**Miniature two-jaw pneumatic gripper, angular type**

**Who it is for**
- Builders of pick-and-place machines who handle very small parts, often with several grippers side by side.
- We sell through automation dealers. It must fit common fittings, screws and switches, and users add their own fingers.

**What it must do**
- Open by 30° between the jaws, and close at least 2° past parallel on each.
- At 6 bar, give 54 N mm closing and 73 N mm opening, both jaws together. Users grip from outside and from inside.
- At 6 bar, hold a 14 g part at the jaw tips, with friction 0.2 and fourfold safety.
- Move either way within 10 ms at 6 bar, for 3 cycles a second.
- Repeat within 0.1 mm at the jaw tips.
- Withstand, on each jaw, 18 N along it and 0.3 N m about any axis, at rest.

**Size and mass**
- At most 23 x 12 x 58 mm with jaws parallel, and 32 mm wide with jaws open, without fingers.
- At most 25 g.
- At least 10 mm free between parallel jaws.

**Fits to**
- Machine: two M3 screws, 13 mm apart, from front or back.
- Fingers: two M2.5 screws a jaw, 5 mm apart.
- Air: M3 fittings.
- Sensing: two 3.8 mm C-slot proximity switches, for open and closed.

**Surroundings**
- Compressed air at 2.5 to 8 bar, ISO 8573-1 class 7:4:4.
- -10 to 60 °C, indoors.

**Volume and making**
- 4,000 a year.
- We have a precision machine shop with milling, turning, grinding and assembly. Outside suppliers offer casting, forging, moulding in plastic, rubber and metal, sheet work, extrusion, heat treatment, coating and catalogue parts.

# The design

**Finding the torque inside 12 mm**

The thickness limit and the torque pull against each other, so I start there. The jaws need 54 N mm to close and 73 N mm to open at 6 bar. The payload asks less: 4 x 0.014 kg x 9.81 = 0.55 N of friction, so 1.37 N a jaw. With 27 N mm on each jaw I can give that up to 19.7 mm from the pivot.

A single-acting piston with a return spring would save a port and a rod seal. But a spring that closes with 54 N mm on a 6 mm lever pushes with 9 N. A 6 mm piston gives 17 N, so 8 N is left to open, or 48 N mm. That misses 73, and a larger bore would make the body thicker, so air works both ways.

For the bore I compare 5 and 6 mm, with a 3 mm rod and a 6 mm lever. At 5 mm the pull is 12.6 mm² x 0.6 = 7.5 N, or 45 N mm before any friction: too little. At 6 mm the push is 28.3 x 0.6 = 17.0 N and the pull 21.2 x 0.6 = 12.7 N. That makes 102 and 76 N mm, and the rated torques are 71 to 72% of these. I estimate seal drag at 2.2 N, which leaves (12.7 - 2.2) x 6 = 63 N mm to close. The bore stays at 6 mm and the body can be 10 mm thick.

**One pin for two jaws**

The jaws must move together. Two links would need four small joints, each with play. Instead the rod carries one 1.5 mm cross pin, and each jaw is an L-shaped lever with an open fork on it. The pivots stand 12 mm apart. Raising the pin 1.6 mm turns each jaw by atan(1.6/6) = 14.9°, and lowering it 0.3 mm takes it 2.9° past parallel. The effective lever is shortest at parallel, so the torque figures hold over the whole swing.

Both forks share the pin inside one slot in the rod's end. Each is thinned to 1.05 mm of the jaw's 2.2 mm, so they pass each other and one jaw design serves both sides. The 4 mm wide bars stand 1.9 mm outboard of their pivots. Centred on them, they would leave 8 mm between; now there is 11.8 mm.

A moment of 0.3 N m about the pivot is far more than the air can hold, so the jaw runs to its stop. The fork then sees 300/6 = 50 N. At a prong about 1.03 mm deep and 1.05 mm thick, with a lever of 1.1 mm, that is about 300 MPa. Across the thickness, the weakest place is a finger thread: 300 N mm on 1.5 x 2.2²/6 = 1.21 mm³ gives 250 MPa. Stainless 420 at 50 HRC yields at some 1,200 MPa, so it bears both, even tripled by the thread's notch, and also runs directly on a hardened 2 mm pivot pin. At 8,000 jaws a year I have them metal injection moulded. The eye and threads are finished before hardening and the side faces ground after it, to suit the coated slot of the head that they go into.

**A body that opens at the base**

I want bore, seal seat and rod guide reamed in one set-up, so that rod and piston share an axis. The head straddles a tongue on the body, 4.95 mm thick, so a 6 mm bore cannot run out at the top. The piston therefore enters from the base. A plug with an O-ring closes the bore, behind a DIN 472 ring. The rod leaves through a 7.6 mm long guide that ends at the top of the tongue.

A one-piece body and head would save two pins, but I could not cut the pocket for the rod's end under its roof. The separate head is milled from 6061-T6. Two 2 mm dowels fix it, one in a round hole of the tongue and one in a slot, so an error of pitch strains nothing. A 0.05 mm seam leaves the height to the pins alone.

The body is 6063-T6, cut from extruded bar and milled. At 4,000 a year a casting would still need all the reaming, and pores could leak. Two switch grooves lie side by side in one narrow face, because the piston moves only 1.9 mm and two switches cannot sit that close in one groove. The ports take the opposite face. The grooves end at 19 mm, so the M3 mounting threads go above them, at 21.6 mm. No T-slot cutter is small enough for us, so the undercuts are milled from the base to 14.8 mm and drilled round beyond.

**Speed, and where it stops**

Each port ends in a 0.4 mm orifice, which throttles the stroke. At a mean of 270 mm/s, the full 1.9 mm takes 7 ms. No seal may cross an orifice: the bore is 6.6 mm wide past the lower one, and a boss under the piston keeps it open to the chamber.

Opening strokes often end on nothing but the stop, so a TPU bumper on the rod meets the seal retainer there. Closing strokes usually end on the work, so the piston lands bare on the plug.

The rod is 303 stainless, ground to 2.94 mm to run in the coated 3 mm guide. A ground pilot centres the piston, and an M2 thread clamps it. The piston is hard-anodised 6061-T6 with a bonded ring magnet for the switches. Piston, plug, washer and retainer are simple bar turnings. Seals, dowels, magnet and ring are bought. There is no cable in the gripper; the two hoses and the switch leads belong to the machine.

**Putting it together**

The rod seal goes in from the base and the retainer is pressed in behind it. The rod comes down from above. Bumper, washer and piston follow from the base, and the piston is screwed on by a slot in its end. Plug and ring close the bore. The drive pin slips into the rod, and the head goes over it, shuts it in and is pinned to the tongue. Each jaw then slides in from the side. Its fork bottoms on the drive pin with the eye about 0.1 mm from its place, and the pivot pin's taper draws it in.

For service, the air is shut off and vented, then the hoses come off, then the ring. Air would shoot the plug out at whoever holds the gripper, with 34 mm² x 0.8 = 27 N at 8 bar, so the plug has a blind M2 thread and is drawn out by a screw. The thread is 2.2 mm deep, and the point of its drilled hole ends at 3.3 mm, which leaves 0.8 mm of the 4.1 mm plug to hold the air. To renew the rod seal, the pins are driven out, and jaws, head, piston and rod removed. The jaws go back into their own head. The retainer is tapped for a puller and fits through the bore.

**Check against the brief**

- Opening 30°: 29.9° as the bumper touches. The bumper's give adds a little and fork play takes a little; the bumper must be thinned to make 30° sure, then tested. Past parallel: 2.9° by the nominal sizes, but play and the tolerances of the lengths take some of it. 2° needs 0.21 of the 0.3 mm travel, so these must add up to under 0.09 mm, or the plug be shortened; to be tested.
- Torque: 102 and 76 N mm before friction; 73 and 54 to be tested.
- Payload: met at 6 bar if the torque is, with 16 g at the tips. At 2.5 bar only about 7 g is left.
- Stroke within 10 ms at 3 cycles a second: to be tested, with the valve close by.
- Repeatability 0.1 mm: to be tested. Air takes up the fork's play, but not the play beside the jaw in its slot. With 0.1 mm there, less the coating, the tip could stray by 0.2 mm or more across the thickness, twice the target. So the jaws' sides are ground to suit their own head's coated slot, with at most 0.02 mm of play, as the tip strays by about three times the play: 3 x 0.02 = 0.06 mm. That costs measuring and pairing. Any play of the head on its tongue comes on top: 0.05 mm as drawn, with only 0.04 left, so that fit must be worked out with its coating; the total at the tips, and whether the jaws still swing freely, are to be tested.
- 18 N and 0.3 N m: met in the jaws; head, pins and tongue are still to be worked out. With both jaws forced open, 100 N on the bumper's 7 mm² is 14 MPa; to be tested. If it takes a set, its nose must be wider.
- Size: met, 20 x 10 x 51.4 mm (limit 23 x 12 x 58), and 28.4 mm wide when open (limit 32).
- Mass: met, about 22 g of 25.
- Free gap: met, 11.8 mm for 10.
- Machine, finger and air threads: met. Switches: round ones fit the full groove, flat-sided ones only the first 14.8 mm; switching points to be tested.
- Air at 2.5 bar: 5.3 N to close, less about 1 N of drag; to be tested. 8 bar, air class and temperature: to be tested. Water class 4 allows a dew point of 3 °C, so at -10 °C ice can block the orifices; I must ask the buyer for class 3 in the cold.

Some weak spots stay open. The grip is lost with the air; the buyer has yet to say whether the machine needs check valves. The jaw slots are open to dirt; whether they need a cover is also to be asked. The closing stop is metal on metal, so its impact must be worked out, and the plug given a bumper if it is too hard. The throttles are fixed, so users with heavy fingers must also throttle the exhaust.

design.py (build123d, millimetres) builds the pieces and their assembly, and ends with product, the parts list, where each made piece names the folder of its shop programs. Its other words: bodies: what moves as one, the first standing still; joins: how the copies of a body hold; joints: a tree, each at 0 in the pose drawn; flexible: thin and springy; stops: copies that meet at the end of a range; loops: pins that close a linkage; order: each copy with the way it comes from, and how far; show: about six seconds of the product at work; stands: false if it is held, hung or bolted down; mounted: what a wall, door or bench holds; along: threaded on before the wire is fixed; part_of: the larger machine; carries: the load of its use; yearly: how many are made in a year; spec: the ratings, loads, sizes and flows of such a product; drives: what moves each axis; tools: tool points with their payload.

FILE: design.py
"""Miniature pneumatic angular gripper, size 6: double acting, two jaws, 30 degrees of opening."""

import math

from build123d import *


# Threads and holes
M2, M2_PITCH = 2, 0.4
M2_5, M2_5_PITCH = 2.5, 0.45
M3, M3_PITCH = 3, 0.5
M3_SINK_D = 3.4
DRILL_POINT = 140
REAM_STOCK, REAM_SHORT = 0.2, 0.6  # the last of a blind reamed bore stays as drilled
LEAD_IN = 0.3  # chamfer where one piece enters another
SEAL_LEAD, SEAL_LEAD_ANGLE = 0.5, 30  # taper that a seal slides over
SEAL_LEAD_SLOPE = math.tan(math.radians(SEAL_LEAD_ANGLE))
SEAL_LEAD_RISE, SEAT_LEAD_RISE = SEAL_LEAD * SEAL_LEAD_SLOPE, LEAD_IN * SEAL_LEAD_SLOPE
EDGE_BREAK = 0.1
RUN_PLAY = 0.03  # least play on the diameter of a running fit, when it is coated
BODY_COAT = 0.015  # anodic layer, also in the bore, the rod guide and the head's slot

# Body
WIDTH, THICKNESS, BODY_H = 20, 10, 30
HEAD_Z, SEAM = 25.2, 0.05  # the seam runs round shoulders and tongue: the fixing pins alone set the head's height
SHOULDER_Z = HEAD_Z - SEAM
CROWN_W, CROWN_DROP, CROWN_R, CORNER_R = 1, 0.25, 6, 0.3  # the wide faces ease into the long edges
CHANNEL_W, TONGUE_PLAY, TONGUE_CHAMFER = 5, 0.05, 0.15  # the channel's mouth has the same chamfer
TONGUE_T, TONGUE_H = CHANNEL_W - TONGUE_PLAY, BODY_H - SHOULDER_Z
MOUNT_PITCH, MOUNT_Z = 13, 21.6  # two M3 threads; they run right through, and the back is like the front

# Sensor grooves: flat-walled undercut slots for 3.8 mm C-slot proximity switches, round or flat-sided
GROOVE_PITCH, GROOVE_L = 4.7, 19
GROOVE_MOUTH_W, GROOVE_CHAMFER = 3.1, 0.15
GROOVE_W, GROOVE_LIP = 3.9, 1.9
GROOVE_DEPTH, GROOVE_END_Z = 5.1, 18.8
# The shop has no T-slot cutter under 6 mm and no broach so deep, so the undercuts are drilled and milled from the base
UNDERCUT_R = 0.75  # their corners are round
UNDERCUT_L, GROOVE_END_D = 14.8, 3.85  # beyond the end mill's reach they run on as round holes
GROOVE_FLOOR_X = GROOVE_DEPTH - WIDTH / 2

# M3 air ports, in the narrow face opposite the grooves
PORT_OPEN_Z, PORT_CLOSE_Z = 7.5, 15.7
PORT_THREAD_L, PORT_DRILL_L = 4, 5.2
ORIFICE_D = 0.4  # a fixed throttle: it sets the stroke times and the speed at the stops. No seal touches it

# Pins: ISO 8734, m6. They are bought at size, so each fit is made by its reamer
PIN_D, PIN_L, PIN_SINK_D = 2, THICKNESS, 2.6
PIN_EXIT_D = 2.2  # at the head's back the holes are only deburred
PIN_LEAD, PIN_LEAD_ANGLE, PIN_END_SHARE = 0.35, 15, 0.08
DRIVE_PIN_D, DRIVE_PIN_L, DRIVE_PIN_LEAD = 1.5, 6, 0.3
PIN_PRESS = 0.01  # in the head's cheeks only
DRIVE_PIN_PLAY = 0.02  # it slips into the clevis, and the head shuts it in
PIN_HOLE_D, DRIVE_HOLE_D = PIN_D - PIN_PRESS, DRIVE_PIN_D + DRIVE_PIN_PLAY
FIX_PITCH, FIX_RISE = 15.4, 2.4
FIX_SLOT_L = 2.2  # the tongue has one H7 hole, and one slot that takes up the error of pitch
PIVOT_PITCH, PIVOT_RISE = 12, 9
FIX_Z, PIVOT_Z = HEAD_Z + FIX_RISE, HEAD_Z + PIVOT_RISE

# Head
HEAD_H, HEAD_R = 16, 3
CHANNEL_H = BODY_H + SEAM - HEAD_Z
SLOT_W, ROOF_L = 2.25, 10.7
ROOF_T = 2.5
POCKET_L, POCKET_R = 6.5, 2.1  # clocks the clevis by its flats, and pilots the head onto the tongue
POCKET_GAP = 0.15  # at each flat and each end of the drive pin
POCKET_W = DRIVE_PIN_L + 2 * POCKET_GAP
MARK_X, MARK_D = -4, 0.5
MARK_DEPTH = 0.6

# Jaw, about its pivot
JAW_W, JAW_L, JAW_EDGE_R = 4, 17.2, 0.2
JAW_PLAY = 0.02  # the most beside a jaw: its sides are ground to suit its own head's coated slot
JAW_T = SLOT_W - 2 * BODY_COAT - JAW_PLAY
JAW_OFFSET = 1.9  # the bar's middle stands outboard of the pivot
HEEL_DROP, HEEL_R = 3.5, 3
FINGER_EDGE, FINGER_PITCH, FINGER_SINK_D = 2.5, 5, 2.7  # two M2.5 threads for the user's finger
FINGER_HOLES = [(-JAW_OFFSET, JAW_L - FINGER_EDGE - k * FINGER_PITCH) for k in range(2)]
PIVOT_PLAY, FORK_PLAY = 0.04, 0.05
EYE_D = PIN_D + PIVOT_PLAY  # reamed, then hardened; it runs straight on its greased pin
LEVER = PIVOT_PITCH / 2
ARM_L, ARM_H = 7.4, 3.6
ARM_ROOT_R, ARM_BLEND_R, ARM_TIP_R = 3, 2, 0.4
WAIST_DROP, WAIST_END = 1.3, 4.8  # the arm's underside clears the clevis's floor with the bumper pressed in
WAIST_X = HEEL_DROP - WAIST_DROP  # the heel rises to the waist at 45 degrees
FORK_START, FORK_T = 3.6, 1.05  # the two forks pass each other on the drive pin
FORK_W = DRIVE_PIN_D + FORK_PLAY
FORK_ROOT = LEVER - 0.1  # centre of the slot's end: pushed home on the drive pin, the jaw finds its pivot

# Travel from parallel jaws
OPEN_ANGLE = 15
OPEN_TRAVEL, SHUT_TRAVEL = 1.6, 0.3
SHUT_ANGLE = math.degrees(math.atan(SHUT_TRAVEL / LEVER))

# Seals: greased nitrile. Those that slide have thin lips, which the air presses on; the plug has an O-ring.
# They are drawn relaxed, into the faces that they press on
BORE_D, GUIDE_D, GLAND_D = 6, 3, 5  # all reamed H7 in one set-up
LIP_T, LIP_PRESS, LIP_EDGE = 0.25, 0.15, 0.1  # a lip's thickness, its preload, and the bevel at its tip
HEEL_GAP = 0.1  # behind its lips a seal stands clear of the face
PISTON_SEAL_H, PISTON_LIP_L, PISTON_SEAL_GRIP = 1.8, 0.65, 0.1
ROD_SEAL_H, ROD_LIP_L = 1.5, 0.9
SEAL_END_PLAY = 0.2
CORD, PLUG_SEAL_ID = 1, 4.8

# The bore is wider up to above the lower port, so that the piston's lips pass the orifice untouched
RELIEF_D, RELIEF_Z = 6.6, 8.1

# Retaining ring DIN 472 8 x 0.8, with that standard's groove
RING_BORE_D, RING_T, RING_GROOVE_D, RING_GROOVE_W = 8, 0.8, 8.4, 0.9
RING_LUG, RING_BACK, RING_EYE_D, RING_GAP = 2.4, 1.1, 1, 2.4
RING_Z = 0.9

# End plug
PLUG_Z = RING_Z + RING_T
PLUG_FLANGE_D, PLUG_FLANGE_T = 7.9, 1
PLUG_D, PLUG_L = 6.5, 4.1
PLUG_GROOVE_D, PLUG_GROOVE_Z, PLUG_GROOVE_W = 5, 1.7, 1.4
PLUG_THREAD_L, PLUG_DRILL_L, PLUG_SINK_D = 2.2, 3, 2.4  # blind M2 thread: a screw draws the plug out
PLUG_END_PLAY = 0.15  # lets the ring snap in; air then seats the plug on it, and its seal keeps it there
PLUG_SEAT_Z = PLUG_Z + PLUG_FLANGE_T + PLUG_END_PLAY

# Piston, magnet, washer and bumper
PISTON_Z = PLUG_Z + PLUG_L + SHUT_TRAVEL
PISTON_D, PISTON_L = 5.8, 8  # the coated lands stay clear of the coated bore
BOSS_D, BOSS_L = 4.4, 2.2  # stops on the plug and keeps the lower port free
PISTON_GROOVE_D, PISTON_GROOVE_Z = 4, 3
PISTON_GROOVE_W = PISTON_SEAL_H + SEAL_END_PLAY
SPIGOT_D, SPIGOT_L = 3.35, 2.2  # the brittle magnet is bonded on, neither pressed nor clamped
SOCKET_D, SOCKET_L, SOCKET_SINK_D = 2.2, 1.2, 2.4  # reamed H7: centres the piston on the rod's pilot
THROAT_D, THROAT_L = 2.1, SOCKET_L + REAM_SHORT  # as drilled for the reamer
PISTON_THREAD_L, PISTON_DRILL_L = 5.5, 6.2
DRIVER_SLOT_W, DRIVER_SLOT_DEPTH = 1, 0.7
MAGNET_OD, MAGNET_ID, MAGNET_T, MAGNET_EDGE_R = 5.5, 3.5, 2, 0.2
MAGNET_Z = PISTON_Z + PISTON_L - SPIGOT_L
WASHER_OD, WASHER_ID, WASHER_T = 5, 2.3, 1.2
WASHER_Z = PISTON_Z + PISTON_L
BUMPER_OD, BUMPER_ID, BUMPER_T = 5, 2.8, 0.8  # grips the rod
BUMPER_NOSE_D = 4.6  # tapered, so that it stiffens as it is pressed

# Piston rod, from its shoulder
ROD_Z = WASHER_Z + WASHER_T
ROD_D = GUIDE_D - 2 * BODY_COAT - RUN_PLAY
ROD_LEAD_ANGLE = 20  # leads the shoulder through the rod seal, from its heel
PILOT_PLAY, PILOT_REACH = 0.02, 1  # the pilot is ground in one holding with the shank
PILOT_D, PILOT_L = SOCKET_D - PILOT_PLAY, WASHER_T + PILOT_REACH
STUD_L, NECK_D, NECK_L = 6, 1.5, 1  # the thread runs out into a relief
THREAD_END = PILOT_L + NECK_L
CENTRE_D, CENTRE_DEPTH = 1.1, 0.95  # 60 degree centre hole in the stud
ROD_PIN_Z = PIVOT_Z - ROD_Z
CLEVIS_D, CLEVIS_FLATS, CLEVIS_CHAMFER = 6.5, DRIVE_PIN_L, 0.6
CLEVIS_BELOW, CLEVIS_ABOVE = 3.7, 1.9  # from the drive pin
CLEVIS_SLOT_W, CLEVIS_SLOT_BELOW = 2.5, 2.9
CLEVIS_FLARE_X = 2.5  # from here the slot opens at 45 degrees, to lead the forks in from the sides
ROD_L = ROD_PIN_Z + CLEVIS_ABOVE

# Top of the bore: the flanged retainer is pressed into the gland behind the rod seal
RETAINER_Z = ROD_Z + BUMPER_T + OPEN_TRAVEL
RETAINER_PRESS, RETAINER_L = 0.02, 3
RETAINER_D = GLAND_D + RETAINER_PRESS
RETAINER_FLANGE_D, RETAINER_FLANGE_T = 5.7, 0.8  # stops on the bore's roof
PULLER_D, PULLER_PITCH = 3.5, 0.35  # M3.5 x 0.35 right through: it clears the rod, and takes a puller
BORE_TOP_Z = RETAINER_Z + RETAINER_FLANGE_T
GLAND_TOP_Z = RETAINER_Z + RETAINER_L + ROD_SEAL_H + SEAL_END_PLAY

ON_BASE = (Align.CENTER, Align.CENTER, Align.MIN)


def pair(pitch, height):
    return [(-pitch / 2, height), (pitch / 2, height)]


def both_faces(thickness):
    """The front and the back face of a slab that stands upright about y = 0."""
    return [Plane((0, side * thickness / 2, 0), x_dir=(-side, 0, 0), z_dir=(0, side, 0)) for side in (-1, 1)]


def point_length(d):
    return d / 2 / math.tan(math.radians(DRILL_POINT / 2))


def reamed_end(d, z):
    drilled = (d - REAM_STOCK) / 2
    return (d / 2, z - REAM_SHORT), (drilled, z - REAM_SHORT), (drilled, z)


def behind_lip(r):
    """The x of a circle's centre that touches an undercut's wall and runs through the edge of its lip."""
    step = (GROOVE_W - GROOVE_MOUTH_W) / 2
    return GROOVE_LIP + math.sqrt(step * (2 * r - step)) - WIDTH / 2


def body_section():
    """The extruded bar from which the body is cut."""
    x, y = WIDTH / 2, THICKNESS / 2
    right = [(x - CROWN_W, -y), (x, CROWN_DROP - y), (x, y - CROWN_DROP), (x - CROWN_W, y)]
    with BuildSketch() as section:
        Polygon(*right, *[(-u, -v) for u, v in right], align=None)
        rows = section.vertices().group_by(Axis.Y)
        fillet(rows[0] + rows[-1], CROWN_R)
        columns = section.vertices().group_by(Axis.X)
        fillet(columns[0] + columns[-1], CORNER_R)
    return section.sketch


def make_body():
    with BuildPart() as body:
        extrude(body_section(), amount=SHOULDER_Z)
        with Locations((0, 0, SHOULDER_Z)):
            Box(WIDTH, TONGUE_T, TONGUE_H, align=ON_BASE)
        chamfer(body.edges().group_by(Axis.Z)[-1].filter_by(Axis.X), TONGUE_CHAMFER)

        # From the base up: ring groove, plug seat, relief, bore, seal gland and rod guide
        with BuildSketch(Plane.XZ):
            Polygon(
                (0, 0), (RING_BORE_D / 2 + SEAT_LEAD_RISE, 0), (RING_BORE_D / 2, LEAD_IN),
                (RING_BORE_D / 2, PLUG_SEAT_Z),
                (RELIEF_D / 2 + SEAL_LEAD_RISE, PLUG_SEAT_Z), (RELIEF_D / 2, PLUG_SEAT_Z + SEAL_LEAD),
                (RELIEF_D / 2, RELIEF_Z), (BORE_D / 2, RELIEF_Z + (RELIEF_D - BORE_D) / 2 / SEAL_LEAD_SLOPE),
                *reamed_end(BORE_D, BORE_TOP_Z),
                (GLAND_D / 2 + SEAT_LEAD_RISE, BORE_TOP_Z), (GLAND_D / 2, BORE_TOP_Z + LEAD_IN),
                (GLAND_D / 2, GLAND_TOP_Z), (GUIDE_D / 2, GLAND_TOP_Z),
                (GUIDE_D / 2, BODY_H - LEAD_IN), (GUIDE_D / 2 + LEAD_IN, BODY_H), (0, BODY_H),
                align=None)
            with Locations((0, RING_Z)):
                Rectangle(RING_GROOVE_D / 2, RING_GROOVE_W, align=Align.MIN)
        revolve(axis=Axis.Z, mode=Mode.SUBTRACT)

        # Sensor grooves: mouths with round upper ends, their chamfers, and the undercuts behind the lips
        groove_face = Plane.YZ.offset(-WIDTH / 2)
        with BuildSketch(groove_face):
            with Locations(pair(GROOVE_PITCH, 0)):
                SlotOverall(2 * GROOVE_L, GROOVE_MOUTH_W, rotation=90)
        extrude(amount=GROOVE_DEPTH / 2, mode=Mode.SUBTRACT)
        rims = body.faces().sort_by(Axis.X)[0].edges().filter_by_position(Axis.Z, 1, GROOVE_L + 1)
        reach = (GROOVE_PITCH + GROOVE_W) / 2
        chamfer(rims.filter_by_position(Axis.Y, -reach, reach), GROOVE_CHAMFER)
        rows = [y for y, _ in pair(GROOVE_PITCH, 0)]
        undercut_h = GROOVE_FLOOR_X - behind_lip(UNDERCUT_R) + UNDERCUT_R
        with BuildSketch():
            with Locations([(GROOVE_FLOOR_X, y) for y in rows]):
                RectangleRounded(undercut_h, GROOVE_W, UNDERCUT_R, align=(Align.MAX, Align.CENTER))
        extrude(amount=UNDERCUT_L, mode=Mode.SUBTRACT)
        with Locations([(behind_lip(GROOVE_W / 2), y, UNDERCUT_L) for y in rows]):
            Cylinder(GROOVE_END_D / 2, GROOVE_END_Z - UNDERCUT_L, align=ON_BASE, mode=Mode.SUBTRACT)

        # Mounting threads
        with Locations(both_faces(THICKNESS)):
            with Locations(pair(MOUNT_PITCH, MOUNT_Z)):
                CounterSinkHole(M3 / 2, M3_SINK_D / 2, THICKNESS, 90)

        # Hole and slot for the fixing pins
        with Locations(both_faces(TONGUE_T)):
            with Locations(pair(FIX_PITCH, FIX_Z)):
                CounterSinkHole(PIN_D / 2, PIN_SINK_D / 2, TONGUE_T, 90)
        with BuildSketch(Plane.XZ):
            with Locations((FIX_PITCH / 2, FIX_Z)):
                SlotOverall(FIX_SLOT_L, PIN_D)
        extrude(amount=TONGUE_T / 2, both=True, mode=Mode.SUBTRACT)

        # Air ports: the lower opens the jaws, the upper closes them
        core = M3 - M3_PITCH
        for z in (PORT_OPEN_Z, PORT_CLOSE_Z):
            with Locations(Plane((WIDTH / 2, 0, z), z_dir=(1, 0, 0))):
                CounterSinkHole(M3 / 2, M3_SINK_D / 2, PORT_THREAD_L, 90)
                Hole(core / 2, PORT_DRILL_L)
                with Locations((0, 0, -PORT_DRILL_L)):
                    CounterSinkHole(ORIFICE_D / 2, core / 2, WIDTH / 2 - PORT_DRILL_L, DRILL_POINT)
    return body.part


def make_head():
    with BuildPart() as head:
        with BuildSketch(Plane.XZ) as outline:
            Rectangle(WIDTH, HEAD_H, align=(Align.CENTER, Align.MIN))
            fillet(outline.vertices().group_by(Axis.Y)[-1], HEAD_R)
        extrude(amount=THICKNESS / 2, both=True)
        cheeks = head.faces().filter_by(Axis.Y)
        chamfer(cheeks.edges(), EDGE_BREAK)

        # Pocket for the clevis, with a lead-in at its mouth
        with BuildSketch():
            RectangleRounded(POCKET_L, POCKET_W, POCKET_R)
        extrude(amount=HEAD_H - ROOF_T, mode=Mode.SUBTRACT)
        chamfer(head.faces().sort_by(Axis.Z)[0].inner_wires()[0].edges(), LEAD_IN)

        # Channel for the tongue, with its chamfered mouth
        with BuildSketch(Plane.YZ):
            Rectangle(CHANNEL_W, CHANNEL_H, align=(Align.CENTER, Align.MIN))
            Trapezoid(CHANNEL_W + 2 * TONGUE_CHAMFER, TONGUE_CHAMFER, 45, align=(Align.CENTER, Align.MIN))
        extrude(amount=WIDTH / 2, both=True, mode=Mode.SUBTRACT)

        # The jaws' slot runs all round the roof; the saw leaves its corners square
        with BuildSketch(Plane.XZ):
            Rectangle(WIDTH, HEAD_H, align=(Align.CENTER, Align.MIN))
            with Locations((0, HEAD_H)):
                Rectangle(ROOF_L, ROOF_T, align=(Align.CENTER, Align.MAX), mode=Mode.SUBTRACT)
        extrude(amount=SLOT_W / 2, both=True, mode=Mode.SUBTRACT)

        front, back = both_faces(THICKNESS)
        for face, sink_d in ((front, PIN_SINK_D), (back, PIN_EXIT_D)):
            with Locations(face):
                with Locations(pair(PIVOT_PITCH, PIVOT_RISE) + pair(FIX_PITCH, FIX_RISE)):
                    CounterSinkHole(PIN_HOLE_D / 2, sink_d / 2, THICKNESS, 90)
        with Locations(front):
            with Locations((MARK_X, PIVOT_RISE)):
                Hole(MARK_D / 2, MARK_DEPTH)
    return head.part


def jaw_lever(stock=0.0):
    """The jaw without its holes: bar along +y, forked arm along +x. stock stands on the faces that are ground."""
    outer, inner = -JAW_OFFSET - JAW_W / 2, -JAW_OFFSET + JAW_W / 2
    with BuildPart() as lever:
        with BuildSketch() as outline:
            Polygon((outer, -HEEL_DROP), (0, -HEEL_DROP), (WAIST_X, -WAIST_DROP), (WAIST_END, -ARM_H / 2),
                    (ARM_L, -ARM_H / 2), (ARM_L, ARM_H / 2), (inner, ARM_H / 2), (inner, JAW_L), (outer, JAW_L),
                    align=None)
            for corner, radius in (((outer, -HEEL_DROP), HEEL_R), ((0, -HEEL_DROP), ARM_BLEND_R),
                                   ((WAIST_X, -WAIST_DROP), ARM_BLEND_R), ((WAIST_END, -ARM_H / 2), ARM_BLEND_R),
                                   ((inner, ARM_H / 2), ARM_ROOT_R)):
                fillet(outline.vertices().sort_by_distance(corner)[0], radius)
            fillet(outline.vertices().group_by(Axis.X)[-1], ARM_TIP_R)
        extrude(amount=JAW_T / 2 + stock, both=True)
        tip_corners = lever.edges().filter_by(Axis.Z).group_by(Axis.Y)[-1]
        fillet(lever.faces().filter_by(Axis.Z).edges() + tip_corners, JAW_EDGE_R + stock)

        # Half-lapped fork, with lead-ins at its step, its tip and its mouth
        lap, under = JAW_T / 2 - FORK_T, -JAW_T / 2 - stock
        with BuildSketch(Plane.XZ):
            Polygon((FORK_START - LEAD_IN - stock, under), (ARM_L, under), (ARM_L, lap + LEAD_IN),
                    (ARM_L - LEAD_IN, lap), (FORK_START, lap), (FORK_START, LEAD_IN - JAW_T / 2), align=None)
        extrude(amount=ARM_H, both=True, mode=Mode.SUBTRACT)
        half = FORK_W / 2 - stock
        with BuildSketch():
            with Locations((ARM_L, 0)):
                SlotCenterToCenter(2 * (ARM_L - FORK_ROOT), 2 * half)
                Polygon((-LEAD_IN, -half), (0, -half - LEAD_IN), (0, half + LEAD_IN), (-LEAD_IN, half), align=None)
        extrude(amount=JAW_T, both=True, mode=Mode.SUBTRACT)
    return lever.part


def make_jaw(stock=0.0, eye_d=EYE_D, finger_d=M2_5):
    """Both jaws are this piece. With stock and smaller holes it is the moulded blank."""
    with BuildPart() as jaw:
        add(jaw_lever(stock))
        for centres, d, sink_d in (([(0, 0)], eye_d, PIN_SINK_D), (FINGER_HOLES, finger_d, FINGER_SINK_D)):
            for side in (-1, 1):
                with Locations([Plane((x, y, side * (JAW_T / 2 + stock)), z_dir=(0, 0, side)) for x, y in centres]):
                    CounterSinkHole(d / 2, sink_d / 2 + stock, JAW_T, 90)
    return jaw.part


def make_piston_rod():
    clevis_z = ROD_PIN_Z - CLEVIS_BELOW
    lead_rise = LEAD_IN * math.tan(math.radians(ROD_LEAD_ANGLE))
    with BuildPart() as rod:
        with BuildSketch(Plane.XZ):
            Polygon(
                (0, CENTRE_DEPTH - STUD_L), (CENTRE_D / 2, -STUD_L),
                (M2 / 2 - LEAD_IN, -STUD_L), (M2 / 2, LEAD_IN - STUD_L), (M2 / 2, -THREAD_END),
                (NECK_D / 2, -THREAD_END), (NECK_D / 2, -PILOT_L), (M2 / 2, -PILOT_L),
                (PILOT_D / 2, LEAD_IN - PILOT_L), (PILOT_D / 2, 0),
                (ROD_D / 2 - lead_rise, 0), (ROD_D / 2, LEAD_IN), (ROD_D / 2, clevis_z),
                (CLEVIS_D / 2 - EDGE_BREAK, clevis_z), (CLEVIS_D / 2, clevis_z + EDGE_BREAK),
                (CLEVIS_D / 2, ROD_L - CLEVIS_CHAMFER), (CLEVIS_D / 2 - CLEVIS_CHAMFER, ROD_L), (0, ROD_L),
                align=None)
        revolve(axis=Axis.Z)

        # Slot with flared ends
        half, flare = CLEVIS_SLOT_W / 2, CLEVIS_D / 2 - CLEVIS_FLARE_X
        with BuildSketch(Plane.XY.offset(ROD_L)):
            Rectangle(2 * CLEVIS_D, CLEVIS_SLOT_W)
            Polygon((CLEVIS_FLARE_X, -half), (CLEVIS_D / 2, -half - flare),
                    (CLEVIS_D / 2, half + flare), (CLEVIS_FLARE_X, half), align=None)
            mirror(about=Plane.YZ)
        extrude(amount=-CLEVIS_ABOVE - CLEVIS_SLOT_BELOW, mode=Mode.SUBTRACT)

        # Two flats, and the drive pin's hole through them
        with Locations(both_faces(CLEVIS_FLATS)):
            with Locations((0, ROD_PIN_Z)):
                Box(CLEVIS_D, ROD_L, CLEVIS_D, align=ON_BASE, mode=Mode.SUBTRACT)
                CounterSinkHole(DRIVE_HOLE_D / 2, DRIVE_PIN_D / 2 + LEAD_IN, CLEVIS_FLATS, 90)
    return rod.part


def make_piston():
    seat_z, core = PISTON_L - SPIGOT_L, M2 - M2_PITCH
    with BuildPart() as piston:
        with BuildSketch(Plane.XZ):
            Polygon(
                (0, 0), (BOSS_D / 2 - EDGE_BREAK, 0), (BOSS_D / 2, EDGE_BREAK), (BOSS_D / 2, BOSS_L),
                (PISTON_D / 2 - EDGE_BREAK, BOSS_L), (PISTON_D / 2, BOSS_L + EDGE_BREAK),
                (PISTON_D / 2, seat_z - LEAD_IN), (PISTON_D / 2 - SEAT_LEAD_RISE, seat_z), (SPIGOT_D / 2, seat_z),
                (SPIGOT_D / 2, PISTON_L - LEAD_IN), (SPIGOT_D / 2 - EDGE_BREAK, PISTON_L),
                (core / 2, PISTON_L), (core / 2, PISTON_L - PISTON_DRILL_L),
                (0, PISTON_L - PISTON_DRILL_L - point_length(core)),
                align=None)
            with Locations((PISTON_GROOVE_D / 2, PISTON_GROOVE_Z)):
                Rectangle(PISTON_D, PISTON_GROOVE_W, align=Align.MIN, mode=Mode.SUBTRACT)
        revolve(axis=Axis.Z)
        with Locations((0, 0, PISTON_L)):
            CounterSinkHole(SOCKET_D / 2, SOCKET_SINK_D / 2, SOCKET_L, 90)
            Hole(THROAT_D / 2, THROAT_L)
            Hole(M2 / 2, PISTON_THREAD_L)
        Box(PISTON_D, DRIVER_SLOT_W, DRIVER_SLOT_DEPTH, align=ON_BASE, mode=Mode.SUBTRACT)
    return piston.part


def make_magnet_washer():
    with BuildPart() as washer:
        Cylinder(WASHER_OD / 2, WASHER_T, align=ON_BASE)
        chamfer(washer.edges().sort_by(Axis.Z)[-1], EDGE_BREAK)
        Hole(WASHER_ID / 2)
    return washer.part


def make_bumper():
    with BuildPart() as bumper:
        Cylinder(BUMPER_OD / 2, BUMPER_T, align=ON_BASE)
        chamfer(bumper.edges().sort_by(Axis.Z)[-1], (BUMPER_OD - BUMPER_NOSE_D) / 2)
        Hole(BUMPER_ID / 2)
    return bumper.part


def make_seal_retainer():
    with BuildPart() as retainer:
        with BuildSketch(Plane.XZ):
            Polygon(
                (PULLER_D / 2, 0), (RETAINER_FLANGE_D / 2, 0), (RETAINER_FLANGE_D / 2, RETAINER_FLANGE_T),
                (RETAINER_D / 2, RETAINER_FLANGE_T), (RETAINER_D / 2, RETAINER_L - LEAD_IN),
                (RETAINER_D / 2 - EDGE_BREAK, RETAINER_L), (PULLER_D / 2, RETAINER_L),
                align=None)
        revolve(axis=Axis.Z)
    return retainer.part


def make_end_plug():
    core = M2 - M2_PITCH
    with BuildPart() as plug:
        with BuildSketch(Plane.XZ):
            Polygon(
                (0, PLUG_DRILL_L + point_length(core)), (core / 2, PLUG_DRILL_L), (core / 2, 0),
                (PLUG_FLANGE_D / 2, 0), (PLUG_FLANGE_D / 2, PLUG_FLANGE_T - LEAD_IN),
                (PLUG_FLANGE_D / 2 - SEAT_LEAD_RISE, PLUG_FLANGE_T), (PLUG_D / 2, PLUG_FLANGE_T),
                (PLUG_D / 2, PLUG_L - SEAL_LEAD), (PLUG_D / 2 - SEAL_LEAD_RISE, PLUG_L), (0, PLUG_L),
                align=None)
            with Locations((PLUG_GROOVE_D / 2, PLUG_GROOVE_Z)):
                Rectangle(CORD, PLUG_GROOVE_W, align=Align.MIN, mode=Mode.SUBTRACT)
        revolve(axis=Axis.Z)
        with Locations(Plane((0, 0, 0), z_dir=(0, 0, -1))):
            CounterSinkHole(M2 / 2, PLUG_SINK_D / 2, PLUG_THREAD_L, 90)
    return plug.part


# Bought parts

def dowel(d, length, lead):
    """ISO 8734 pin; its tapered end, which goes in first, lies on z = 0."""
    with BuildPart() as pin:
        with Locations((0, 0, lead)):
            Cylinder(d / 2, length - lead, align=ON_BASE)
        fillet(pin.edges().sort_by(Axis.Z)[-1], PIN_END_SHARE * d)
        Cone(d / 2 - lead * math.tan(math.radians(PIN_LEAD_ANGLE)), d / 2, lead, align=ON_BASE)
    return pin.part


def lip(face_r, way, tip_z, root_z):
    """A seal's lip, from its sealing edge round its tip to its root. way is 1 in a bore and -1 on a rod."""
    edge_r, bevel = face_r + way * LIP_PRESS, math.copysign(LIP_EDGE, root_z - tip_z)
    return [(edge_r, tip_z + bevel), (edge_r - way * LIP_EDGE / 2, tip_z), (edge_r - way * LIP_T, tip_z),
            (face_r - way * (HEEL_GAP + LIP_T), root_z)]


def make_pivot_pin():
    return dowel(PIN_D, PIN_L, PIN_LEAD)


def make_fixing_pin():
    return dowel(PIN_D, PIN_L, PIN_LEAD)


def make_drive_pin():
    return dowel(DRIVE_PIN_D, DRIVE_PIN_L, DRIVE_PIN_LEAD)


def make_piston_seal():  # a lip toward each chamber
    inner, end = (PISTON_GROOVE_D - PISTON_SEAL_GRIP) / 2, PISTON_SEAL_H / 2
    sleeve, root = PISTON_GROOVE_D / 2 + HEEL_GAP + LIP_T, end - PISTON_LIP_L
    upper = [*lip(BORE_D / 2, 1, end, root), (sleeve, root), (sleeve, end), (inner, end)]
    with BuildPart() as seal:
        with BuildSketch(Plane.XZ):
            Polygon((BORE_D / 2 - HEEL_GAP, 0), *upper, *[(r, -z) for r, z in reversed(upper)], align=None)
        revolve(axis=Axis.Z)
    return seal.part


def make_plug_seal():
    with BuildPart() as ring:
        Torus((PLUG_SEAL_ID + CORD) / 2, CORD / 2)
    return ring.part


def make_rod_seal():  # a U-cup, open toward the piston
    with BuildPart() as seal:
        with BuildSketch(Plane.XZ):
            Polygon(*lip(GUIDE_D / 2, -1, 0, ROD_LIP_L), *reversed(lip(GLAND_D / 2, 1, 0, ROD_LIP_L)),
                    (GLAND_D / 2 - HEEL_GAP, ROD_LIP_L), (GLAND_D / 2 - HEEL_GAP, ROD_SEAL_H),
                    (GUIDE_D / 2 + HEEL_GAP, ROD_SEAL_H), (GUIDE_D / 2 + HEEL_GAP, ROD_LIP_L), align=None)
        revolve(axis=Axis.Z)
    return seal.part


def make_ring_magnet():
    with BuildPart() as magnet:
        Cylinder(MAGNET_OD / 2, MAGNET_T, align=ON_BASE)
        Hole(MAGNET_ID / 2)
        fillet(magnet.edges().filter_by(GeomType.CIRCLE), MAGNET_EDGE_R)
    return magnet.part


def make_retaining_ring():  # sprung into its groove
    outer = RING_GROOVE_D / 2
    reach, across = outer - RING_LUG + RING_EYE_D, RING_GAP / 2 + RING_EYE_D
    turn = math.asin(across / reach)
    with BuildPart() as ring:
        with BuildSketch() as flat:
            Circle(outer + RING_BACK)
            with Locations((0, -0.2 * RING_BACK)):
                Circle(outer - 0.8 * RING_BACK, mode=Mode.SUBTRACT)  # off centre: it thins toward the lugs
            with Locations(Rot(0, 0, math.degrees(turn))):
                with Locations((-RING_GAP / 4, -outer)):
                    Rectangle(2 * RING_EYE_D + RING_GAP / 2, 2 * RING_LUG)
            mirror(about=Plane.YZ)
            Circle(outer, mode=Mode.INTERSECT)
            Rectangle(RING_GAP, 2 * outer, align=(Align.CENTER, Align.MAX), mode=Mode.SUBTRACT)
            fillet(flat.vertices(), 0.2 * RING_BACK)
            with Locations(pair(2 * across, -reach * math.cos(turn))):
                Circle(RING_EYE_D / 2, mode=Mode.SUBTRACT)  # for the pliers
        extrude(amount=RING_T)
    return ring.part


if __name__ == "__main__":
    jaw, pivot_pin, fixing_pin = make_jaw(), make_pivot_pin(), make_fixing_pin()
    upright = (90, 0, 0)
    assembly = Compound(children=[
        Location((0, 0, 0)) * make_body(),  # Body-1
        Location((0, 0, HEAD_Z)) * make_head(),  # Head-1
        Location((-LEVER, 0, PIVOT_Z), upright) * jaw,  # Jaw-1
        Location((LEVER, 0, PIVOT_Z), (90, 180, 0)) * jaw,  # Jaw-2
        *[Location((x, PIN_L / 2, z), upright) * pivot_pin for x, z in pair(PIVOT_PITCH, PIVOT_Z)],  # Pivot pin
        *[Location((x, PIN_L / 2, z), upright) * fixing_pin for x, z in pair(FIX_PITCH, FIX_Z)],  # Fixing pin
        Location((0, 0, ROD_Z)) * make_piston_rod(),  # Piston rod-1
        Location((0, DRIVE_PIN_L / 2, PIVOT_Z), upright) * make_drive_pin(),  # Drive pin-1
        Location((0, 0, PISTON_Z)) * make_piston(),  # Piston-1
        Location((0, 0, PISTON_Z + PISTON_GROOVE_Z + PISTON_GROOVE_W / 2)) * make_piston_seal(),  # Piston seal-1
        Location((0, 0, MAGNET_Z)) * make_ring_magnet(),  # Ring magnet-1
        Location((0, 0, WASHER_Z)) * make_magnet_washer(),  # Magnet washer-1
        Location((0, 0, ROD_Z)) * make_bumper(),  # Bumper-1
        Location((0, 0, RETAINER_Z)) * make_seal_retainer(),  # Seal retainer-1
        Location((0, 0, GLAND_TOP_Z - ROD_SEAL_H)) * make_rod_seal(),  # Rod seal-1
        Location((0, 0, PLUG_Z)) * make_end_plug(),  # End plug-1
        Location((0, 0, PLUG_Z + PLUG_GROOVE_Z + PLUG_GROOVE_W / 2)) * make_plug_seal(),  # Plug seal-1
        Location((0, 0, RING_Z)) * make_retaining_ring(),  # Retaining ring-1
    ])

# Supply: compressed air, 2.5 to 8 bar, from the host machine's 5/2 valve, which is also its stop circuit.
# The gripper has no electric part; the user's switches in the grooves sense the ring magnet.
RATED_BAR, MOST_BAR = 6, 8
PUSH_AREA = math.pi / 4 * BORE_D ** 2
PULL_AREA = PUSH_AREA - math.pi / 4 * GUIDE_D ** 2
PUSH_N, PULL_N = (round(area * RATED_BAR / 10, 1) for area in (PUSH_AREA, PULL_AREA))  # 17.0 opens, 12.7 closes
OPEN_NMM, CLOSE_NMM = 73, 54  # rated torque of both jaws together; force x lever gives 102 and 76 before friction
JAW_LOAD_N, JAW_MOMENT_NM = 18, 0.3  # static ratings of each jaw
STROKE = [-SHUT_TRAVEL, LEVER * math.tan(math.radians(OPEN_ANGLE))]
FROM_BELOW, FROM_ABOVE, FROM_FRONT = [0, 0, -1], [0, 0, 1], [0, -1, 0]

product = {
    "name": "Pneumatic angular gripper, size 6",
    "yearly": 4000,
    "pieces": {
        "Body": {"folder": "body", "material": "aluminium 6063-T6", "finish": "#e6e7e6 anodised aluminium"},
        "Head": {"folder": "head", "material": "aluminium 6061-T6", "finish": "#cfd0cf matt anodised aluminium"},
        "Jaw": {"folder": "jaw", "material": "stainless steel 420", "finish": "#d8d9d8 stainless steel"},
        "Piston rod": {"folder": "piston_rod", "material": "stainless steel 303", "finish": "stainless steel",
                       "threads": [{"male": True, "d": M2, "pitch": M2_PITCH,
                                    "from": [0, 0, -STUD_L], "to": [0, 0, -THREAD_END]}]},
        "Piston": {"folder": "piston", "material": "aluminium 6061-T6", "finish": "hard anodised aluminium",
                   "threads": [{"male": False, "d": M2, "pitch": M2_PITCH,
                                "from": [0, 0, PISTON_L - THROAT_L], "to": [0, 0, PISTON_L - PISTON_THREAD_L]}]},
        "Magnet washer": {"folder": "magnet_washer", "material": "aluminium 6061-T6", "finish": "aluminium"},
        "Bumper": {"folder": "bumper", "material": "TPU", "finish": "#d8c070 rubber"},
        "Seal retainer": {"folder": "seal_retainer", "material": "aluminium 6061-T6", "finish": "aluminium"},
        "End plug": {"folder": "end_plug", "material": "aluminium 6061-T6", "finish": "anodised aluminium"},
        "Pivot pin": {"bought": "hardened dowel pin 2 m6 x 10, steel, ISO 8734",
                      "material": "hardened steel, 60 HRC", "finish": "#dcdddc ground steel", "grams": 0.25},
        "Fixing pin": {"bought": "hardened dowel pin 2 m6 x 10, steel, ISO 8734",
                       "material": "hardened steel, 60 HRC", "finish": "#dcdddc ground steel", "grams": 0.25},
        "Drive pin": {"bought": "hardened dowel pin 1.5 m6 x 6, steel, ISO 8734",
                      "material": "hardened steel, 60 HRC", "finish": "#dcdddc ground steel", "grams": 0.08},
        "Piston seal": {"bought": "pneumatic piston seal 6 x 4 x 1.8, double lip, double acting, nitrile, 10 bar",
                        "material": "rubber NBR, 70 Shore A", "finish": "black rubber", "grams": 0.03},
        "Plug seal": {"bought": "ORING 4.8x1", "material": "rubber NBR, 60 Shore A"},
        "Rod seal": {"bought": "pneumatic rod seal 3 x 5 x 1.5, miniature u-cup lip seal, nitrile, 10 bar",
                     "material": "rubber NBR, 70 Shore A", "finish": "black rubber", "grams": 0.02},
        "Ring magnet": {"bought": "ring magnet 5.5 x 3.5 x 2, magnetised along, neodymium",
                        "material": "neodymium magnet", "finish": "nickel", "grams": 0.21},
        "Retaining ring": {"bought": "bore circlip DIN 472 8 x 0.8, groove 8.4 x 0.9", "material": "spring steel",
                           "finish": "blackened spring steel", "grams": 0.14, "flexible": True},
    },
    "bodies": {
        "housing": ["Body-1", "Head-1"],
        "piston": ["Piston-1", "Piston rod-1", "Drive pin-1", "Piston seal-1", "Ring magnet-1", "Magnet washer-1", "Bumper-1"],
        "left jaw": ["Jaw-1"],
        "right jaw": ["Jaw-2"],
    },
    "joins": [
        ["Fixing pin-1", "Head-1", "press"], ["Fixing pin-2", "Head-1", "press"],
        ["Pivot pin-1", "Head-1", "press"], ["Pivot pin-2", "Head-1", "press"],
        ["Seal retainer-1", "Body-1", "press"],
        ["Ring magnet-1", "Piston-1", "glue"],
        ["Piston-1", "Piston rod-1", "glue"],  # medium-strength threadlocker on the M2 stud
    ],
    "joints": [
        {"name": "stroke", "type": "slide", "on": "housing", "moves": "piston",
         "at": [0, 0, GLAND_TOP_Z], "axis": [0, 0, 1], "range": STROKE},
        {"name": "left swing", "type": "hinge", "on": "housing", "moves": "left jaw",
         "at": [-LEVER, 0, PIVOT_Z], "axis": [0, -1, 0], "range": [-SHUT_ANGLE, OPEN_ANGLE]},
        {"name": "right swing", "type": "hinge", "on": "housing", "moves": "right jaw",
         "at": [LEVER, 0, PIVOT_Z], "axis": [0, 1, 0], "range": [-SHUT_ANGLE, OPEN_ANGLE]},
    ],
    "loops": [
        {"between": [side, "piston"], "type": "slot", "at": [0, 0, PIVOT_Z], "axis": [0, 1, 0], "along": [1, 0, 0]}
        for side in ("left jaw", "right jaw")
    ],
    "stops": [
        {"joint": "stroke", "at": STROKE[0], "between": ["Piston-1", "End plug-1"]},
        {"joint": "stroke", "at": STROKE[1], "between": ["Bumper-1", "Seal retainer-1"]},
    ],
    # The weaker, closing side of the piston: rated at 6 bar, peak at 8; it shuts in 7 ms
    "drives": [{"joint": "stroke", "by": ["Body-1", "Piston-1"], "rated": PULL_N,
                "peak": round(PULL_AREA * MOST_BAR / 10, 1), "speed": 270, "brake": False}],
    # The whole workpiece is counted on either jaw; at a friction of 0.2 the grip holds four times its weight
    "tools": [{"on": copy, "at": [x, 0, z], "payload_kg": 0.014}
              for copy, (x, z) in zip(("Jaw-1", "Jaw-2"), pair(PIVOT_PITCH, PIVOT_Z + JAW_L))],
    "order": [
        {"put": ["Body-1"]},
        {"put": ["Rod seal-1"], "from": FROM_BELOW, "travel": 24},  # heel first, on a mandrel that runs in the rod guide
        {"put": ["Seal retainer-1"], "from": FROM_BELOW, "travel": 22},
        {"put": ["Piston rod-1"], "from": FROM_ABOVE, "travel": 22},  # with a sleeve over its thread
        # The body stands base up for the next steps, with the rod held by the flats of its clevis
        {"put": ["Bumper-1"], "from": FROM_BELOW, "travel": 18},
        {"put": ["Magnet washer-1"], "from": FROM_BELOW, "travel": 17},
        {"group": "piston", "steps": [
            {"put": ["Piston-1"]},
            {"put": ["Piston seal-1"], "from": FROM_ABOVE, "travel": 6},
            {"put": ["Ring magnet-1"], "from": FROM_ABOVE, "travel": 4}]},
        {"put": ["@piston"], "from": FROM_BELOW, "travel": 16},  # screwed on by its slot, to 0.06 N m
        {"group": "plug", "steps": [
            {"put": ["End plug-1"]},
            {"put": ["Plug seal-1"], "from": FROM_ABOVE, "travel": 4}]},
        {"put": ["@plug"], "from": FROM_BELOW, "travel": 8},
        {"put": ["Retaining ring-1"], "from": FROM_BELOW, "travel": 4},
        {"put": ["Drive pin-1"], "from": FROM_FRONT, "travel": 8},  # greased, flush with both flats
        {"put": ["Head-1"], "from": FROM_ABOVE, "travel": 13},  # it rests on the shoulders until the pins' tapers lift it
        {"put": ["Fixing pin-1"], "from": FROM_FRONT, "travel": 12},  # a flat ram stops on the cheek, with the pin flush
        {"put": ["Fixing pin-2"], "from": FROM_FRONT, "travel": 12},
        # With the rod down, one arm slides a jaw in until its fork is home on the drive pin; the other sets its pivot pin
        {"put": ["Jaw-1"], "from": [-1, 0, 0], "travel": 14},
        {"put": ["Pivot pin-1"], "from": FROM_FRONT, "travel": 12},
        {"put": ["Jaw-2"], "from": [1, 0, 0], "travel": 14},
        {"put": ["Pivot pin-2"], "from": FROM_FRONT, "travel": 12},
    ],
    "show": [
        {"move": {"stroke": STROKE[1]}, "seconds": 1},
        {"move": {"stroke": 0}, "seconds": 1},
        {"move": {"stroke": 0}, "seconds": 0.6},
        {"move": {"stroke": STROKE[1]}, "seconds": 1},
        {"move": {"stroke": STROKE[0]}, "seconds": 1.2},
        {"move": {"stroke": STROKE[1]}, "seconds": 0.6},
        {"move": {"stroke": 0}, "seconds": 0.6},
    ],
    "stands": False,
    "mounted": ["Body-1"],
    "part_of": "pick-and-place handling machine",
    "carries": [{"on": [copy], "newtons": JAW_LOAD_N} for copy in ("Jaw-1", "Jaw-2")],
    "spec": {
        "size": [WIDTH, THICKNESS, PIVOT_Z + JAW_L],
        "grams": 22,
        "mates": [["Body-1", "M3"], ["Jaw-1", "M2.5"], ["Jaw-2", "M2.5"]],
        "work": [
            {"drive": "stroke", "by": "fluid", "out": "left swing", "travel": OPEN_ANGLE + SHUT_ANGLE,
             "newtons": CLOSE_NMM, "rated": PULL_N},
            {"drive": "stroke", "by": "fluid", "out": "right swing", "travel": OPEN_ANGLE + SHUT_ANGLE,
             "newtons": OPEN_NMM, "rated": PUSH_N},
        ],
        "loads": [
            {"in": "Body-1", "bar": MOST_BAR},
            {"joint": "left swing", "newton_metres": JAW_MOMENT_NM},
            {"on": "Jaw-2", "newtons": 1000 * JAW_MOMENT_NM / JAW_L, "way": [0, 1, 0],
             "at": [LEVER + JAW_OFFSET, 0, PIVOT_Z + JAW_L]},
        ],
        "flows": [
            {"of": "air", "bar": MOST_BAR, "in": [WIDTH / 2 - 1, 0, PORT_OPEN_Z],
             "out": [0, 0, PISTON_Z + DRIVER_SLOT_DEPTH / 2], "bore": ORIFICE_D},
            {"of": "air", "bar": MOST_BAR, "in": [WIDTH / 2 - 1, 0, PORT_CLOSE_Z],
             "out": [-(BORE_D + ROD_D) / 4, 0, RETAINER_Z - OPEN_TRAVEL / 2], "bore": ORIFICE_D},
        ],
    },
}
